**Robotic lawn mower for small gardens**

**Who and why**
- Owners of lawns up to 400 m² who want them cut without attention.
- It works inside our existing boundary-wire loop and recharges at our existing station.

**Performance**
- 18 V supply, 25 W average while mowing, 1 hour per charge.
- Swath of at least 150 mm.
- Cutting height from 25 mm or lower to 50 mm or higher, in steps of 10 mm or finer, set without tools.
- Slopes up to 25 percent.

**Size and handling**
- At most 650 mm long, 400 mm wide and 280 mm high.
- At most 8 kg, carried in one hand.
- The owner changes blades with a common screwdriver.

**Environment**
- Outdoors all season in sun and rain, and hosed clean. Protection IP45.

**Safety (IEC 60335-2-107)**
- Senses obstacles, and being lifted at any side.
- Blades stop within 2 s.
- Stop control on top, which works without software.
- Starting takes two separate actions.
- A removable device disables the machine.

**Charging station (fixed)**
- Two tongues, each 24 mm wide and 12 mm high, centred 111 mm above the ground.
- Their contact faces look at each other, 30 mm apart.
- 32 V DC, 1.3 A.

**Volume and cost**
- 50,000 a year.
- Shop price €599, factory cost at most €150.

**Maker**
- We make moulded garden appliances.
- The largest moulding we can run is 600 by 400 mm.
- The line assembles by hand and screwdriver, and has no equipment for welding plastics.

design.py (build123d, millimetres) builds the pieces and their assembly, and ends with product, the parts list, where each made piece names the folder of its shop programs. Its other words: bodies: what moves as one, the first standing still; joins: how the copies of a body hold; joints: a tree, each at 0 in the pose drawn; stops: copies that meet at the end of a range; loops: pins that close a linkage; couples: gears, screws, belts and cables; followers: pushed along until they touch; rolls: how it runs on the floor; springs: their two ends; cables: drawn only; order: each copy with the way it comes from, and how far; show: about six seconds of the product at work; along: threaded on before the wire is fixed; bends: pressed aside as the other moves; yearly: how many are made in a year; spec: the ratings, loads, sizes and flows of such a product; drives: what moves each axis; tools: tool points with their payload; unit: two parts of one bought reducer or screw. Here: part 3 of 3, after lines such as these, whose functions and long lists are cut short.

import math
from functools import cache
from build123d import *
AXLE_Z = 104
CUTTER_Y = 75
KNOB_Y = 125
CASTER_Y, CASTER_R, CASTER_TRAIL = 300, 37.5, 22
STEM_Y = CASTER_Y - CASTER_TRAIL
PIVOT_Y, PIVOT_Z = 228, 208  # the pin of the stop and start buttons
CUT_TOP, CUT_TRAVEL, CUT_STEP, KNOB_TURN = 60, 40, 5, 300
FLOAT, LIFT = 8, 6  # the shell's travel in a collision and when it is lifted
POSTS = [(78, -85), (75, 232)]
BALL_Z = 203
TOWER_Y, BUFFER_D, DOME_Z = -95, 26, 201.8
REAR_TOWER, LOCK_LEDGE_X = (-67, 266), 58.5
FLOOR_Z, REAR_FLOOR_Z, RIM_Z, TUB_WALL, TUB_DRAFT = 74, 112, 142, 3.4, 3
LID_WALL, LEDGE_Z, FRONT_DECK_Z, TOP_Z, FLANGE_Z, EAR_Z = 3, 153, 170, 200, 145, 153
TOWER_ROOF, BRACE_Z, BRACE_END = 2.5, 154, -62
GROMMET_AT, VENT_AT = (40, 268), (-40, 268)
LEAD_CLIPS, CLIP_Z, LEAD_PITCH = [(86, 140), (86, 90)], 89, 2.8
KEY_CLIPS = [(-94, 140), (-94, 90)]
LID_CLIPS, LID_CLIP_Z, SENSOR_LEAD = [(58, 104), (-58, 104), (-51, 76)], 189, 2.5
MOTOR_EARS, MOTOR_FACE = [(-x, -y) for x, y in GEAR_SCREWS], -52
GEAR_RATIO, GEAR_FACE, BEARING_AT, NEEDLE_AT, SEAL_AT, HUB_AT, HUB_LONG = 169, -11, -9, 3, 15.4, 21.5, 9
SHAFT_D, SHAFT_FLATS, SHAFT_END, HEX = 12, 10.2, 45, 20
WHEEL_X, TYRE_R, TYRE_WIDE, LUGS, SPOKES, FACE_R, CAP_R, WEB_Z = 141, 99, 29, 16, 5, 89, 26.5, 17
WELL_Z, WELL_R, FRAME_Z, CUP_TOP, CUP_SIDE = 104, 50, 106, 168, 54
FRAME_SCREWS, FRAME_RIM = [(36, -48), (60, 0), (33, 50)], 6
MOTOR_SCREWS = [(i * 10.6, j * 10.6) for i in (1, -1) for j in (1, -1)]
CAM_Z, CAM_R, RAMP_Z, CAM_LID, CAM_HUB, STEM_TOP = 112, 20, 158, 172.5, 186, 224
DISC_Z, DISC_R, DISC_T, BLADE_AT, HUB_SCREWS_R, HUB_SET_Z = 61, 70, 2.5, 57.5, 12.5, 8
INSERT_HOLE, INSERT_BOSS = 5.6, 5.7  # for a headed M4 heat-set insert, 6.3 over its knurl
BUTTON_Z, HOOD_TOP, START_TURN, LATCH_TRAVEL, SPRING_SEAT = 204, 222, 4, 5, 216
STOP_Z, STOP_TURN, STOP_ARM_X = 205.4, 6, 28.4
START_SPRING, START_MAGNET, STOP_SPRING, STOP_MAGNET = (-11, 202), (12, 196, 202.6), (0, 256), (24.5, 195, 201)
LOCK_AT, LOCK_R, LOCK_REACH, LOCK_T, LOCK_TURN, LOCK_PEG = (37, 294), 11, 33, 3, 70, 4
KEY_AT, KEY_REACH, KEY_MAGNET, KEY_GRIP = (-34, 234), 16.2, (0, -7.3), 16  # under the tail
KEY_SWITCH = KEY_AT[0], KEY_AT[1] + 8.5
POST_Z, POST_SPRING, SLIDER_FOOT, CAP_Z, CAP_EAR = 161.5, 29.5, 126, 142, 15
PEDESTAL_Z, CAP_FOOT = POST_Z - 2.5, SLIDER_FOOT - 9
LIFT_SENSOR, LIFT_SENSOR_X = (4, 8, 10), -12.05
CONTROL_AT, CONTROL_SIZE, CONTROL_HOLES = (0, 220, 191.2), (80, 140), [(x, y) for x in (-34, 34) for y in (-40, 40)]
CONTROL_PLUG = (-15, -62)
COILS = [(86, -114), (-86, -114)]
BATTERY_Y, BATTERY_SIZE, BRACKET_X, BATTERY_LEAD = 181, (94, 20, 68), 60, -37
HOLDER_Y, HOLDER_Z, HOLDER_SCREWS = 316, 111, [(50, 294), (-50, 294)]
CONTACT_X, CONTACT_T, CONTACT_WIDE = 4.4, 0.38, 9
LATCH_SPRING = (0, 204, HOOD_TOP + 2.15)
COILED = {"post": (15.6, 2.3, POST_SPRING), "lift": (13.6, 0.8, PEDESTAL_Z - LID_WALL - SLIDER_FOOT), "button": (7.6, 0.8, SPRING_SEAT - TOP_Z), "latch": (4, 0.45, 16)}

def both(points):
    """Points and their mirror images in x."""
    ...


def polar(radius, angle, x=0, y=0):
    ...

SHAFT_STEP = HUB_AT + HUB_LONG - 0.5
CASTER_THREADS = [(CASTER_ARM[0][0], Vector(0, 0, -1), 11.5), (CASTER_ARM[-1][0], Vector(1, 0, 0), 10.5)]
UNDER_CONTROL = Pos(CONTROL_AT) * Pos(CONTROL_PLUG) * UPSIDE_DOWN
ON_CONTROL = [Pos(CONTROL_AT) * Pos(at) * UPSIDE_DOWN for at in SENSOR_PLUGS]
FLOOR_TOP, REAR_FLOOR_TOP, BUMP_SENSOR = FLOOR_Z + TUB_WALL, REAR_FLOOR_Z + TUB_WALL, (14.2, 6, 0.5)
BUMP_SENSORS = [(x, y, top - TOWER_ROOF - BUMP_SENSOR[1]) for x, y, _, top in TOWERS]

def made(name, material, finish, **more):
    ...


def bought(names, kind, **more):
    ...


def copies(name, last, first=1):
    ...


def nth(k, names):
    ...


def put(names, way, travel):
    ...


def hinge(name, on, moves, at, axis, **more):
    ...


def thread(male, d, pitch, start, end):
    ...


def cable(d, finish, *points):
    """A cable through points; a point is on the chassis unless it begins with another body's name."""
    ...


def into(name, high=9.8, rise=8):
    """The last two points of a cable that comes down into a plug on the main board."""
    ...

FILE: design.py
def up_into(k):
    """The last two points of a sensor's lead, which rises into its plug under the control board."""
    return [tuple((ON_CONTROL[k] * Pos(0, 0, 9.8 + drop)).position) for drop in (9, 0)]


def through(clip, z, way=1):
    """Two points of a lead that runs through a clip."""
    return [(clip[0], clip[1] + along * way, z) for along in (-8, 8)]


def drive_steps(k, side):
    out, inward = (side, 0, 0), (-side, 0, 0)
    cartridge = [{"put": nth(k, "Drive flange")}, put(nth(k, "Wheel bearing outer, Wheel bearing inner"), inward, 15), put(f"Needle bearing-{k}", out, 22), put(f"Shaft seal-{k}", out, 10),
                 put(f"Wheel shaft-{k}", inward, 60), put(f"Needle race-{k}", out, 50), put(nth(k, "Gearbox, Planet carrier"), inward, 20), put(copies("Gearbox screw", 3 * k, 3 * k - 2), inward, 15),
                 {"group": f"motor {k}", "steps": [{"put": nth(k, "Drive motor, Drive rotor")}, put(f"Sun pinion-{k}", out, 10)]}, put(f"@motor {k}", inward, 15),
                 put(copies("Adapter screw", 3 * k, 3 * k - 2), inward, 12), put(f"Flange seal-{k}", inward, 115)]
    return [{"group": f"drive {k}", "steps": cartridge}, put(f"@drive {k}", out, 115), put(copies("Flange screw", 4 * k, 4 * k - 3), out, 20)]


def wheel_steps(k, side):
    return [put(name, (side, 0, 0), 35) for name in nth(k, "Wheel hub, Wheel, Wheel washer, Wheel nut, Wheel face, Wheel cap")]


UP, DOWN, LEFT, RIGHT, AHEAD, BACK = (0, 0, 1), (0, 0, -1), (1, 0, 0), (-1, 0, 0), (0, -1, 0), (0, 1, 0)
SIDES = [(1, "left", 1), (2, "right", -1)]
GREY, BLACK, PALE, BLUE = "#2f3032 plastic", "#1b1b1c plastic", "#cfd0d1 plastic", "#141c6e plastic"
BEND_Z = POST_Z + POST_SPRING / 2
POST_LEAN = round(math.degrees(math.asin(FLOAT / (BALL_Z - BEND_Z))), 1)
DRIVE_MOTOR = "brushless motor 18 V 15 W, 36 mm, with Hall sensors"
GEARBOX = "three-stage planetary gearbox 169:1, size 32, 4.5 N m"
CUTTER_MOTOR = "brushless motor 18 V 40 W, 45 mm, with Hall sensors and two sealed ball bearings"
NEEDLES = "needle bearing HK1512 with inner ring IR 12x15x22.5"
RACE, A2 = {"material": "bearing steel 100Cr6", "finish": "steel"}, {"material": "stainless steel 304", "finish": "stainless steel"}
LIFT_LEAD_X, LIFT_LEAD_Z = POSTS[0][0] + LIFT_SENSOR_X - LIFT_SENSOR[0] / 2, CAP_FOOT + 7
WHEEL_PIECES = "Wheel, Wheel face, Wheel cap, Wheel hub, Wheel washer, Wheel nut, Wheel shaft, Needle race, Wheel bearing inner, Planet carrier"

product = {
    "name": "Robotic lawn mower",
    "yearly": 50000,
    "pieces": {
        **made("Shell", "ASA", GREY), **made("Rear skirt", "ASA", GREY), **made("Top panel", "PC", "#1f2022 plastic"),
        **made("Shell socket", "rubber EPDM", "black rubber"), **made("Post ball", "acetal (POM)", BLACK), **made("Lift slider", "acetal (POM)", BLACK),
        **made("Lift cap", "ASA", BLACK), **made("Lift spring", "stainless steel 304", "stainless steel"),
        **made("Post spring", "stainless steel 304", "stainless steel"), **made("Post bellows", "rubber EPDM", "black rubber"), **made("Bump buffer", "rubber EPDM", "black rubber"),
        **made("Lower chassis", "PP-GF30", BLACK), **made("Upper chassis", "ASA", "#7cc51e plastic"), **made("Rim gasket", "foam", "black rubber"),
        **made("Drive flange", "PA6-GF30", BLACK), **made("Wheel shaft", "stainless steel 303", "stainless steel", threads=[thread(True, 10, 1.5, (0, 0, SHAFT_END), (0, 0, SHAFT_STEP + 3))]),
        **made("Wheel hub", "sintered stainless steel", "stainless steel"), **made("Wheel", "PP", GREY), **made("Wheel face", "ASA", PALE), **made("Wheel cap", "ASA", PALE),
        **made("Cutter frame", "PA6-GF30", "#d8d8d0 plastic"), **made("Motor cup", "PA6-GF30", BLACK), **made("Height cam", "acetal (POM)", "#e8e8e2 plastic"), **made("Cam top", "acetal (POM)", "#e8e8e2 plastic"),
        **made("Detent spring", "stainless spring steel 301", "stainless steel", flexible=True), **made("Height knob", "ASA", GREY), **made("Scale plate", "ASA", BLACK),
        **made("Cutter bellows", "rubber EPDM", "black rubber"), **made("Blade guard", "PP-GF30", BLACK), **made("Cutter hub", "aluminium 6061-T6", "aluminium"),
        **made("Blade disc", "PA6-GF30", BLACK), **made("Blade", "stainless steel 420", "stainless steel"),
        **made("Blade screw", "stainless steel 304", "stainless steel", threads=[thread(True, 4, 0.7, (0, 0, 6), (0, 0, 1.2))]),
        **made("Caster arm", "stainless steel 304", "stainless steel", threads=[thread(True, 8, 1.25, end, Vector(end) + way * length) for end, way, length in CASTER_THREADS]),
        **made("Caster hub", "PP", GREY), **made("Caster cover", "PP", GREY), **made("Caster cap", "rubber EPDM", "black rubber"),
        **made("Stop button", "ASA", "#dc2430 plastic"), **made("Start button", "ASA", BLACK), **made("Start latch", "ASA", GREY), **made("Safety key", "PA6", BLUE), **made("Shell lock", "PA6-GF30", BLUE),
        **made("Button pin", "stainless steel 304", "stainless steel"), **made("Button spring", "stainless steel 304", "stainless steel"), **made("Latch spring", "stainless steel 304", "stainless steel"), **made("Light guide", "PC", "clear"),
        **made("Main board", "FR4", "green"), **made("Control board", "FR4", "green"), **made("Battery bracket", "ABS V0", BLACK),
        **made("Contact holder", "PA6-GF30", BLACK), **made("Charging contact", "phosphor bronze", "nickel", flexible=True),
        **bought("Chassis screw", "TAPPING 4.2x22", **A2), **bought("Frame screw, Bracket screw", "TAPPING 4.2x16", **A2), **bought("Flange screw", "TAPPING 4.2x13", **A2),
        **bought("Panel screw, Skirt screw, Plate screw, Holder screw", "TAPPING 3.5x13", **A2), **bought("Gearbox screw, Guard screw", "TAPPING 2.9x13", **A2),
        **bought("Board screw, Cap screw, Lock screw", "TAPPING 2.9x9.5", **A2), **bought("Detent screw, Latch screw, Key screw", "TAPPING 2.9x8", **A2), **bought("Control screw, Contact screw", "TAPPING 2.2x6.5", **A2),
        # These screws and the blade screws go in with thread locker, which the joins don't list
        **bought("Motor screw, Adapter screw, Disc screw", "ISO7045 M3x8", **A2), **bought("Hub screw", "ISO4026 M4x5", **A2),
        **bought("Blade insert", "headed heat-set insert M4, 6.5 long, for a hole of 5.6", material="brass C360", finish="brass", threads=[thread(False, 4, 0.7, (0, 0, 0), (0, 0, INSERT_BOSS + 0.8))]),
        **bought("Wheel nut", "ISO7040 M10", **A2), **bought("Caster nut", "ISO7040 M8", **A2), **bought("Guide rod", "ISO2338 6x80"),
        **bought("Wheel washer", "large washer ISO 7093 M10", material="stainless steel 304"), **bought("Latch washer, Key washer, Lock washer", "large washer ISO 7093 M3", material="stainless steel 304"),
        **bought("Wheel bearing outer, Wheel bearing inner", "ball bearing 6001-2RS, 12x28x8", **RACE), **bought("Caster bearing outer, Caster bearing inner", "stainless ball bearing S608-2RS, 8x22x7", material="stainless steel 420", finish="stainless steel"),
        **bought("Needle bearing, Needle race", NEEDLES, **RACE),
        **bought("Shaft seal", "radial shaft seal 15x24x5", material="rubber NBR", finish="black rubber"),
        **bought("Caster spacer", "spacer 8.2x12x14", material="stainless steel 304"), **bought("Caster collar", "spacer 8x12x7", material="stainless steel 304"),
        **bought("Flange seal", "ORING 51x2"), **bought("Motor seal", "ORING 36x2"), **bought("Cap seal", "ORING 16x1.5"), **bought("Knob seal", "ORING 11.5x2"), **bought("Key ring, Lock ring", "ORING 5.8x1.5"),
        **bought("Shell magnet", "MAGNET 10x3"), **bought("Button magnet", "MAGNET 6x3"), **bought("Key magnet", "MAGNET 6x2"),
        **bought("Lift magnet", "ring magnet NdFeB N35, 12x3.7x2, nickel plated", finish="nickel", grams=1.5), **bought("Key switch", "reed sensor 6 x 20, normally open, 100 V 0.5 A, with lead", finish="black plastic", grams=2),
        **bought("Drive motor", DRIVE_MOTOR, finish="zinc steel", grams=190), **bought("Drive rotor", DRIVE_MOTOR, finish="steel", grams=65),
        **bought("Gearbox", GEARBOX, finish="blackened steel", grams=115, threads=[thread(False, 3, 0.5, (x, y, MOTOR_FACE), (x, y, MOTOR_FACE + 6)) for x, y in MOTOR_EARS]),
        **bought("Planet carrier", GEARBOX, finish="steel", grams=85), **bought("Sun pinion", GEARBOX, finish="steel", grams=2),
        **bought("Cutter motor", CUTTER_MOTOR, finish="zinc steel", grams=290, threads=[thread(False, 3, 0.5, (x, y, 0), (x, y, 7)) for x, y in MOTOR_SCREWS]),
        **bought("Cutter rotor", CUTTER_MOTOR, finish="steel", grams=105),
        **bought("Battery", "lithium-ion battery pack 5 x 18650, 18 V (20 V max) 2.0 Ah, with protection board and thermistor", finish="#2a62b8 plastic", grams=260),
        **bought("Battery pad", "self-adhesive foam pad 56x14x3", material="foam", finish="black rubber"),
        **bought("Loop coil", "ferrite pickup coil 100 mH, 12 x 25, with shielded lead", finish="black plastic", grams=12),
        **bought("Bump sensor", "three-axis Hall sensor module 3.3 V, potted, with lead", finish="black plastic", grams=3),
        **bought("Lift sensor", "Hall sensor module 3.3 V, high above 10 mT, low under 8 mT, potted, with lead", finish="black plastic", grams=3), **bought("Lift plate", "aluminium washer 3.7x15x1.5", material="aluminium 5052-H32"),
        **bought("Grommet", "sealing grommet for a hole of 10, two wires of 2", material="rubber EPDM", finish="black rubber"), **bought("Breather", "snap-in vent with PTFE membrane, 6.4", finish="black plastic", grams=1),
        **bought("Motor plug", "JST XH 8-way header and plug, 3 A", finish="white plastic", grams=2), **bought("Battery plug", "JST VH 3-way header and plug, 10 A", finish="white plastic", grams=2),
        **bought("Lead plug", "JST XH 2-way header and plug, 3 A", finish="white plastic", grams=1), **bought("Sensor plug", "JST XH 4-way header and plug, 3 A", finish="white plastic", grams=1),
        **bought("Ribbon plug", "IDC 14-way box header and plug, 1 A", finish="black plastic", grams=4), **bought("Cutter plug", "Molex Micro-Fit 8-way header and plug, 8.5 A", finish="black plastic", grams=3),
    },
    "bodies": {
        "chassis": ["Lower chassis-1"],
        "sliders": copies("Lift slider", 4) + copies("Lift plate", 4) + copies("Lift magnet", 4) + copies("Plate screw", 4) + copies("Post spring", 4),
        "shell": nth(1, "Shell, Rear skirt, Top panel") + copies("Shell magnet", 2) + copies("Panel screw", 8) + copies("Skirt screw", 6) + copies("Shell socket", 4),
        **{f"post {k}": nth(k, "Post ball") for k in range(1, 5)},
        **{f"{name} wheel": nth(k, WHEEL_PIECES) for k, name, _ in SIDES},
        **{f"{name} rotor": nth(k, "Drive rotor, Sun pinion") for k, name, _ in SIDES},
        "knob": nth(1, "Height cam, Cam top, Height knob"),
        "cutter": nth(1, "Motor cup, Motor seal, Cutter motor, Blade guard") + copies("Motor screw", 4) + copies("Guard screw", 4),
        "disc": nth(1, "Cutter rotor, Cutter hub, Hub screw, Blade disc") + copies("Disc screw", 3) + copies("Blade insert", 3) + copies("Blade screw", 3),
        **{f"blade {k}": nth(k, "Blade") for k in (1, 2, 3)},
        "caster": ["Caster arm-1"] + copies("Caster bearing inner", 4) + copies("Caster spacer", 2) + copies("Caster collar", 2) + copies("Caster nut", 2),
        "caster wheel": nth(1, "Caster hub, Caster cover") + copies("Caster bearing outer", 4, 3),
        "stop button": ["Stop button-1"] + copies("Button magnet", 2),
        "start button": ["Start button-1", "Button magnet-3"],
        "latch": ["Start latch-1"] + copies("Latch washer", 2) + copies("Latch screw", 2),
        "key": nth(1, "Safety key, Key magnet"),
        **{f"{name} lock": nth(k, "Shell lock") for k, name, _ in SIDES},
    },
    # Each plug is one piece with its header; only the header is soldered, and the plug pulls out
    "joins": [
        *[[f"{a}-{k}", f"{b}-{k}", how] for k in (1, 2) for a, b, how in (
            ("Wheel bearing outer", "Drive flange", "press"), ("Needle bearing", "Drive flange", "press"), ("Shaft seal", "Drive flange", "press"), ("Sun pinion", "Drive rotor", "glue"),
            ("Wheel face", "Wheel", "snap"), ("Wheel cap", "Wheel face", "snap"))],
        *[[f"{name}-{k}", host, how] for name, count, host, how in (
            ("Shell socket", 4, "Shell-1", "snap"), ("Shell magnet", 2, "Shell-1", "glue"), ("Guide rod", 2, "Cutter frame-1", "press"), ("Blade insert", 3, "Blade disc-1", "press"),
            ("Caster collar", 2, "Caster arm-1", "weld"), ("Caster bearing outer", 2, "Lower chassis-1", "press"), ("Loop coil", 2, "Lower chassis-1", "press"),
            ("Motor plug", 2, "Main board-1", "solder"), ("Cutter plug", 1, "Main board-1", "solder"), ("Lead plug", 4, "Main board-1", "solder"), ("Battery plug", 1, "Main board-1", "solder"),
            ("Sensor plug", 6, "Control board-1", "solder"), ("Ribbon plug", 1, "Main board-1", "solder"), ("Key switch", 1, "Lower chassis-1", "press"),
            ("Button magnet", 2, "Stop button-1", "glue"), ("Bump sensor", 2, "Upper chassis-1", "glue")) for k in range(1, count + 1)],
        *[[*nth(k, pair), how] for k in range(1, 5) for pair, how in (("Post spring, Post ball", "press"), ("Post spring, Lift slider", "press"), ("Lift sensor, Lift cap", "glue"))],
        *[[name, "Caster hub-1", "press"] for name in copies("Caster bearing outer", 4, 3)],
        ["Caster cover-1", "Caster hub-1", "snap"], ["Caster cap-1", "Lower chassis-1", "press"], ["Breather-1", "Lower chassis-1", "snap"], ["Grommet-1", "Lower chassis-1", "snap"],
        ["Ribbon plug-2", "Control board-1", "solder"], ["Cam top-1", "Height cam-1", "press"], ["Height knob-1", "Height cam-1", "press"], ["Button pin-1", "Upper chassis-1", "press"],
        ["Button magnet-3", "Start button-1", "glue"], ["Key magnet-1", "Safety key-1", "glue"],
        ["Battery pad-1", "Battery bracket-1", "glue"], ["Bump buffer-1", "Upper chassis-1", "press"], *[[name, "Upper chassis-1", "glue"] for name in nth(1, "Light guide, Scale plate")],
    ],
    "joints": [
        *[hinge(f"{name} wheel", "chassis", f"{name} wheel", (side * WHEEL_X, 0, AXLE_Z), LEFT) for _, name, side in SIDES],
        *[hinge(f"{name} rotor", "chassis", f"{name} rotor", (side * 40, 0, AXLE_Z), LEFT) for _, name, side in SIDES],
        hinge("height knob", "chassis", "knob", (0, KNOB_Y, CAM_Z), UP, range=[0, KNOB_TURN], holds_by=["Detent spring-1", "Height cam-1"]),
        {"name": "cutting height", "type": "slide", "on": "chassis", "moves": "cutter", "at": [0, CUTTER_Y, CUP_TOP], "axis": UP, "range": [-CUT_TRAVEL, 0]},
        hinge("blade disc", "cutter", "disc", (0, CUTTER_Y, DISC_Z), UP),
        *[hinge(f"blade {k}", "disc", f"blade {k}", (*polar(BLADE_AT, 120 * (k - 1), 0, CUTTER_Y), CUT_TOP), UP) for k in (1, 2, 3)],
        hinge("caster swivel", "chassis", "caster", (0, STEM_Y, REAR_FLOOR_Z), UP),
        hinge("caster roll", "caster", "caster wheel", (0, CASTER_Y, CASTER_R), LEFT),
        {"name": "shell lift", "type": "slide", "on": "chassis", "moves": "sliders", "at": [*POSTS[0], LEDGE_Z], "axis": UP, "range": [0, LIFT]},
        # The sprung posts let the shell float as far sideways as along the mower; only the lean along it is a joint
        # With both locks open, the shell pulls off its four balls by hand; that is no joint
        *[hinge(f"post {k}" if k > 1 else "shell bump", "sliders", f"post {k}", (x, y, BEND_Z), RIGHT, range=[-POST_LEAN, POST_LEAN], flexes=f"Post spring-{k}") for k, (x, y) in enumerate(both(POSTS), 1)],
        hinge("shell seat", "post 1", "shell", (*POSTS[0], BALL_Z), LEFT, range=[-POST_LEAN, POST_LEAN]),
        hinge("stop", "chassis", "stop button", (0, PIVOT_Y, PIVOT_Z), RIGHT, range=[0, STOP_TURN]),
        hinge("start", "chassis", "start button", (0, PIVOT_Y, PIVOT_Z), LEFT, range=[0, START_TURN], after={"latch": LATCH_TRAVEL}),
        {"name": "latch", "type": "slide", "on": "start button", "moves": "latch", "at": [0, 208, HOOD_TOP], "axis": BACK, "range": [0, LATCH_TRAVEL]},
        # Turned off, the key pulls out; only its turn is a joint
        hinge("key", "chassis", "key", (*KEY_AT, REAR_FLOOR_Z), DOWN, range=[-90, 0], holds_by=["Key ring-1", "Safety key-1"]),
        *[hinge(f"{name} lock", "chassis", f"{name} lock", (side * LOCK_AT[0], LOCK_AT[1], TOP_Z), (0, 0, -side), range=[0, LOCK_TURN], holds_by=nth(k, "Lock ring, Shell lock")) for k, name, side in SIDES],
    ],
    "loops": [{"between": ["shell", f"post {k}"], "type": "ball", "at": [x, y, BALL_Z], "axis": LEFT} for k, (x, y) in enumerate(both(POSTS)[1:], 2)],
    "stops": [{"joint": joint, "at": at, "between": nth(1, pair)} for joint, ends, pair in (
        ("height knob", (0, KNOB_TURN), "Height cam, Cutter frame"), ("shell bump", (-POST_LEAN, POST_LEAN), "Shell, Bump buffer"), ("stop", (0, STOP_TURN), "Stop button, Upper chassis"),
        ("shell lift", (0,), "Lift slider, Upper chassis"), ("shell lift", (LIFT,), "Lift plate, Upper chassis"), ("key", (0,), "Safety key, Lower chassis"), ("key", (-90,), "Safety key, Key washer"),
        ("start", (0, START_TURN), "Start button, Upper chassis"), ("latch", (0, LATCH_TRAVEL), "Start latch, Start button")) for at in ends]
    + [{"joint": f"{name} lock", "at": at, "between": [f"Shell lock-{k}", "Upper chassis-1"]} for k, name, _ in SIDES for at in (0, LOCK_TURN)],
    "couples": [{"follows": f"{name} rotor", "drive": f"{name} wheel", "ratio": GEAR_RATIO, "between": nth(k, "Sun pinion, Planet carrier"), "unit": True} for k, name, _ in SIDES],
    "followers": [{"joint": "cutting height", "between": ["Motor cup-1", "Height cam-1"], "toward": -1}],
    "bends": [["Detent spring-1", "Height cam-1"]],
    # The bellows only stretch and bend with what they cover
    "springs": [
        *[{"copy": f"{name}-{k}", "from": [on, [x, y, z]], "to": [f"post {k}", [x, y, POST_Z + POST_SPRING]]}
          for name, on, z in (("Post spring", "sliders", POST_Z), ("Post bellows", "chassis", LEDGE_Z)) for k, (x, y) in enumerate(both(POSTS), 1)],
        *[{"copy": f"Lift spring-{k}", "from": ["sliders", [x, y, SLIDER_FOOT]], "to": ["chassis", [x, y, PEDESTAL_Z - LID_WALL]]} for k, (x, y) in enumerate(both(POSTS), 1)],
        {"copy": "Cutter bellows-1", "from": ["chassis", [0, CUTTER_Y, FRAME_Z]], "to": ["cutter", [0, CUTTER_Y, FLOOR_Z - 2]]},
        *[{"copy": f"Button spring-{k}", "from": ["chassis", [*at, TOP_Z]], "to": [name, [*at, SPRING_SEAT]]} for k, name, at in ((1, "stop button", STOP_SPRING), (2, "start button", START_SPRING))],
        {"copy": "Latch spring-1", "from": ["latch", LATCH_SPRING], "to": ["start button", list(Vector(LATCH_SPRING) + Vector(0, COILED["latch"][2], 0))]},
    ],
    "drives": [
        *[{"joint": f"{name} wheel", "by": nth(k, "Drive motor, Drive rotor"), "rated": 2.0, "peak": 4.5, "speed": 210, "brake": False} for k, name, _ in SIDES],
        {"joint": "blade disc", "by": ["Cutter motor-1", "Cutter rotor-1"], "rated": 0.08, "peak": 0.25, "speed": 16800, "brake": False},
    ],
    "tools": [{"on": "Blade disc-1", "at": [0, CUTTER_Y, CUT_TOP], "payload_kg": 0}],
    "rolls": {"along": AHEAD, "wheels": [["left wheel", "Wheel-1"], ["right wheel", "Wheel-2"], ["caster roll", "Caster hub-1"]]},
    # Rails, on the main board:
    #   VBAT    18 V (21 V full) from the pack, 7.5 A peak, through plug J4 and the 10 A fuse F1. With the key off it gives about 0.1 mA.
    #   VMOT    VBAT behind the switch Q1, which only SAFE closes.
    #   +5V     0.5 A from the step-down converter U5, for the motors' Hall sensors. U5 runs only while the key's reed switch is closed.
    #   +3V3    0.2 A from the regulator U6 on +5V, for processor, tilt sensor, amplifiers and control board.
    #   VCHG    32 V, 1.3 A from the station's contacts, through plug J5 into the charger U7. U11 holds it to 1.25 A and 20.8 V within 0.5 percent; the processor ends the charge as the current falls.
    # Loads and inputs:
    #   left drive, right drive   1.3 A at peak torque: drivers U1, U2 (2.5 A), each with a shunt and limited to 1.4 A, plugs J1, J2; one lead each with three phases and five Hall wires.
    #   cutter                    4.1 A at peak torque: driver U3 (8 A), which senses its current and limits it to 4.5 A, plug J3; the same lead, with a loop for the height travel.
    #   brakes                    three transistors on each motor short its windings, from VBAT, unless SAFE (wheels) or CUT (cutter) holds them off; so also with the key off.
    #   stop, start, lights       Hall sensors and LEDs on the control board, by the ribbon from plug J6, which has a fold of slack for lifting the lid.
    #                             STOP has two magnets and two sensors, and a weak field on either one means stop. A flip-flop keeps that until START is pressed.
    #                             SAFE needs the flip-flop, both sensors and the processor's RUN; the processor reads it only through a resistor.
    #   lift sensors              one at each post, plugs J2 to J5 of the control board. CUT needs SAFE and all four sliders seated.
    #   bump sensors              at nose and tail, plugs J6, J7 of the control board, on the I2C of the processor U4.
    #   key                       reed switch, plug J9.
    #   loop coils                amplifier U9, plugs J7, J8, shielded leads.
    "cables": [
        *[cable(5, "black rubber", (side * 20, 6, AXLE_Z + 17), (side * 20, 6, 130), (side * 32, -17, 152), *into(name, rise=12)) for _, name, side in SIDES],
        cable(5, "black rubber", ("cutter", 8, 78, FLOOR_Z + 57), ("cutter", 8, 78, 160), ("cutter", 8, 52, 182), (12, 8, 160), (16, -20, 152), *into("cutter", 17.6, 10)),
        cable(4, "red rubber", (BATTERY_LEAD, BATTERY_Y, FLOOR_TOP + BATTERY_SIZE[2]), (BATTERY_LEAD, BATTERY_Y, 152), (-46, 164, 162), (-60, 125, 142), (-62, 50, 138), (-52, 0, 156), (-30, -36, 157), *into("battery", 16.5, 10)),
        *[cable(2, finish, (side * CONTACT_X, HOLDER_Y - CONTACT_T, HOLDER_Z - 3.5), (side * CONTACT_X, HOLDER_Y - 6, HOLDER_Z - 4), (22 + side, 300, 101 + side), (GROMMET_AT[0] - 2 + side, 278, 95), *[(GROMMET_AT[0] + side * LEAD_PITCH / 2, GROMMET_AT[1], z) for z in (104, 109, 118, 123)],
                (46 + side, 244, 130), (54 + side, 216, 130), (72 + side, 196, 122), (84 + side, 172, 100), *[(x + side, y + along, CLIP_Z) for x, y in LEAD_CLIPS for along in (10, -10)], (86 + side, 52, 108), (86 + side, 24, 134), (78 + side, -30, 138),
                *[(x + 1.25 * side, y, z) for x, y, z in into("charge")]) for side, finish in ((1, "red rubber"), (-1, "black rubber"))],
        cable(SENSOR_LEAD, "black rubber", (*KEY_SWITCH, REAR_FLOOR_TOP + 20), (*KEY_SWITCH, 143), (-48, 222, 142), (-76, 196, 124), (-90, 170, 100), *[point for clip in KEY_CLIPS for point in through(clip, CLIP_Z, -1)],
              (-98, 52, 108), (-98, 24, 134), (-96, -20, 136), (-72, -52, 134), (-52, -82, 142), *into("key", rise=16)),
        cable(1.2, "grey plastic", tuple((UNDER_CONTROL * Pos(0, 0, 14)).position), (CONTROL_PLUG[0], CONTROL_AT[1] + CONTROL_PLUG[1], 172), (-45, 156, 172), (-78, 130, 161), (-80, 40, 161), (-80, 32, 154), (-80, 40, 147),
              (-80, 130, 147), (-80, 138, 140), (-80, 130, 133), (-80, 30, 136), (-74, -20, 146), (-58, -52, 146), *into("ribbon", 14)),
        *[cable(2.5, "grey plastic", (x, y, FLOOR_TOP + 25), (x, y, 119), (0.85 * x, y + 3, 133), *into(name, rise=4)) for (x, y), name in zip(COILS, ("left coil", "right coil"))],
        *[cable(SENSOR_LEAD, "black rubber", (side * LIFT_LEAD_X, POSTS[0][1], LIFT_LEAD_Z), (side * 57, POSTS[0][1], LIFT_LEAD_Z + 2), (side * 42, -76, 140), (side * 46, -50, 152), (side * 56, -20, 162), (side * 58, 40, 182),
                *through(LID_CLIPS[k - 1], LID_CLIP_Z), (side * 54, 138, 182), (side * 44, 150 if side > 0 else 190, 168), *up_into(k - 1)) for k, _, side in SIDES],
        *[cable(SENSOR_LEAD, "black rubber", (side * (POSTS[1][0] - POSTS[0][0] + LIFT_LEAD_X), POSTS[1][1], LIFT_LEAD_Z), (side * 55, POSTS[1][1], LIFT_LEAD_Z + 5), (side * 50, 235, 146), (side * 36, 242, 162), *up_into(k + 1)) for k, _, side in SIDES],
        cable(SENSOR_LEAD, "black rubber", BUMP_SENSORS[0], (0, TOWER_Y, BRACE_Z - 1), (0, -80, 144), (-2, -55, 150), (-8, -15, 162), (-36, 22, 176), *through(LID_CLIPS[2], LID_CLIP_Z), (-51, 112, 184), (-44, 160, 178), (-42, 205, 164), *up_into(4)),
        cable(SENSOR_LEAD, "black rubber", BUMP_SENSORS[1], (*REAR_TOWER, 149), (-56, 262, 141), (-42, 254, 152), (-24, 240, 162), *up_into(5)),
    ],
    "order": [
        {"put": ["Lower chassis-1"]},
        put("Grommet-1", UP, 10), put("Breather-1", DOWN, 10), put("Key switch-1", UP, 15), put("Key ring-1", DOWN, 5),
        {"group": "key", "steps": [{"put": ["Safety key-1"]}, put("Key magnet-1", UP, 10)]}, put("@key", DOWN, 12), put("Key washer-1", DOWN, 8), put("Key screw-1", DOWN, 10),
        *drive_steps(1, 1), *drive_steps(2, -1),

        put("Cutter bellows-1", UP, 40), put("Cutter frame-1", UP, 40), put(copies("Frame screw", 2 * len(FRAME_SCREWS)), UP, 20), put(copies("Guide rod", 2), UP, 15),
        put("Height cam-1", UP, 15), put("Detent spring-1", UP, 10), put("Detent screw-1", UP, 10),
        {"group": "cutter", "steps": [{"put": ["Motor cup-1"]}, put("Motor seal-1", UP, 100), put(nth(1, "Cutter motor, Cutter rotor"), UP, 110), put(copies("Motor screw", 4), DOWN, 12)]},
        put("@cutter", UP, 130), put("Cam top-1", UP, 100), put("Cutter hub-1", DOWN, 20), put("Hub screw-1", LEFT, 8), put("Blade guard-1", DOWN, 20), put(copies("Guard screw", 4), DOWN, 15),
        {"group": "caster", "steps": [
            {"put": ["Caster arm-1"]}, put("Caster collar-1", UP, 50), put("Caster collar-2", RIGHT, 50),
            {"group": "caster hub", "steps": [{"put": ["Caster hub-1"]}, put(nth(4, "Caster bearing outer, Caster bearing inner"), LEFT, 12), put("Caster spacer-2", RIGHT, 25), put(nth(3, "Caster bearing outer, Caster bearing inner"), RIGHT, 10)]},
            put("@caster hub", RIGHT, 45), put("Caster nut-2", RIGHT, 12), put("Caster cover-1", RIGHT, 22)]},
        put(nth(1, "Caster bearing outer, Caster bearing inner"), DOWN, 10), put("Caster spacer-1", UP, 25), put(nth(2, "Caster bearing outer, Caster bearing inner"), UP, 10),
        {"group": "contacts", "steps": [{"put": ["Contact holder-1"]}, put(copies("Charging contact", 2), AHEAD, 26), put(copies("Contact screw", 2), AHEAD, 10)]},
        put("@contacts", DOWN, 30), put(copies("Holder screw", 2), DOWN, 15),
        put("@caster", DOWN, 50), put("Caster nut-1", UP, 15), put("Caster cap-1", UP, 22),
        put(copies("Loop coil", 2), UP, 20),
        {"group": "main board", "steps": [{"put": ["Main board-1"]}, put(copies("Motor plug", 2) + copies("Lead plug", 4) + nth(1, "Cutter plug, Battery plug, Ribbon plug"), UP, 10)]},
        put("@main board", UP, 45), put(copies("Board screw", 6), UP, 12),
        put("Battery-1", UP, 70), {"group": "bracket", "steps": [{"put": ["Battery bracket-1"]}, put("Battery pad-1", DOWN, 45)]},
        put("@bracket", UP, 45), put(copies("Bracket screw", 2), UP, 20), put("Rim gasket-1", UP, 10),
        {"group": "deck", "steps": [
            {"put": ["Upper chassis-1"]}, put(["Light guide-1"] + copies("Bump sensor", 2), DOWN, 50),
            {"group": "control board", "steps": [{"put": ["Control board-1"]}, put(["Ribbon plug-2"] + copies("Sensor plug", 6), DOWN, 10)]}, put("@control board", DOWN, 55), put(copies("Control screw", 4), DOWN, 12),
            put(copies("Button spring", 2), UP, 10),
            {"group": "stop", "steps": [{"put": ["Stop button-1"]}, put(copies("Button magnet", 2), UP, 8)]}, put("@stop", UP, 25),
            {"group": "start", "steps": [{"put": ["Start button-1"]}, put("Button magnet-3", DOWN, 8), put("Latch spring-1", UP, 8), put("Start latch-1", UP, 18), put(copies("Latch washer", 2), DOWN, 20), put(copies("Latch screw", 2), DOWN, 25)]},
            put("@start", UP, 28), put("Button pin-1", LEFT, 80),
            put(copies("Lock ring", 2), UP, 5), put(copies("Shell lock", 2), UP, 8), put(copies("Lock washer", 2), UP, 8), put(copies("Lock screw", 2), UP, 12),
            put(copies("Lift slider", 4), UP, 36), put(copies("Lift spring", 4), DOWN, 32), put(copies("Lift plate", 4), DOWN, 8), put(copies("Lift magnet", 4), DOWN, 8), put(copies("Plate screw", 4), DOWN, 15),
            put(copies("Cap seal", 4), DOWN, 26), put(copies("Lift cap", 4), DOWN, 26), put(copies("Cap screw", 8), DOWN, 12), put(copies("Lift sensor", 4), DOWN, 12),
            put(copies("Post spring", 4), UP, 12), put(copies("Post bellows", 4), UP, 40), put(copies("Post ball", 4), UP, 10), put("Bump buffer-1", UP, 28)]},
        put("@deck", UP, 90), put(copies("Chassis screw", 14), UP, 25), put("Knob seal-1", UP, 30), put("Scale plate-1", UP, 30), put("Height knob-1", UP, 25),
        *wheel_steps(1, 1), *wheel_steps(2, -1),
        {"group": "disc", "steps": [{"put": ["Blade disc-1"]}, put(copies("Blade insert", 3), UP, 10), put(copies("Blade", 3), DOWN, 10), put(copies("Blade screw", 3), DOWN, 10)]},
        put("@disc", DOWN, 15), put(copies("Disc screw", 3), DOWN, 12),
        {"group": "shell", "steps": [
            {"put": ["Shell-1"]}, put(copies("Shell socket", 4), DOWN, 25), put(copies("Shell magnet", 2), UP, 8), put("Top panel-1", UP, 55), put(copies("Panel screw", 8), DOWN, 15),
            put("Rear skirt-1", DOWN, 60), put(copies("Skirt screw", 6), AHEAD, 15)]},
        put("@shell", UP, 200),  # with both locks swung open; they are closed last
    ],
    "show": [
        {"move": {"height knob": KNOB_TURN * 0.75, "latch": LATCH_TRAVEL}, "seconds": 1},
        {"move": {"start": START_TURN}, "seconds": 0.3},
        {"move": {"start": 0, "blade disc": 360}, "seconds": 0.3},
        {"move": {"latch": 0, "roll": 600, "blade disc": 2880}, "seconds": 2, "steady": True},
        {"move": {"shell bump": POST_LEAN, "blade disc": 3240}, "seconds": 0.3},
        {"move": {"shell bump": 0, "caster swivel": 180, "roll": 400, "blade disc": 4680}, "seconds": 1.2},
        {"move": {"caster swivel": 0, "roll": 700, "blade disc": 6120}, "seconds": 1.2},
        {"move": {"stop": STOP_TURN}, "seconds": 0.3},
    ],
    "spec": {"size": [360, 570, 250], "grams": 7200, "volts": 18, "watts": 25, "ip": 45, "run_hours": 1,
             "work": [{"drive": "height knob", "by": "hand", "out": "cutting height", "travel": CUT_TRAVEL, "newtons": 15}]},
}
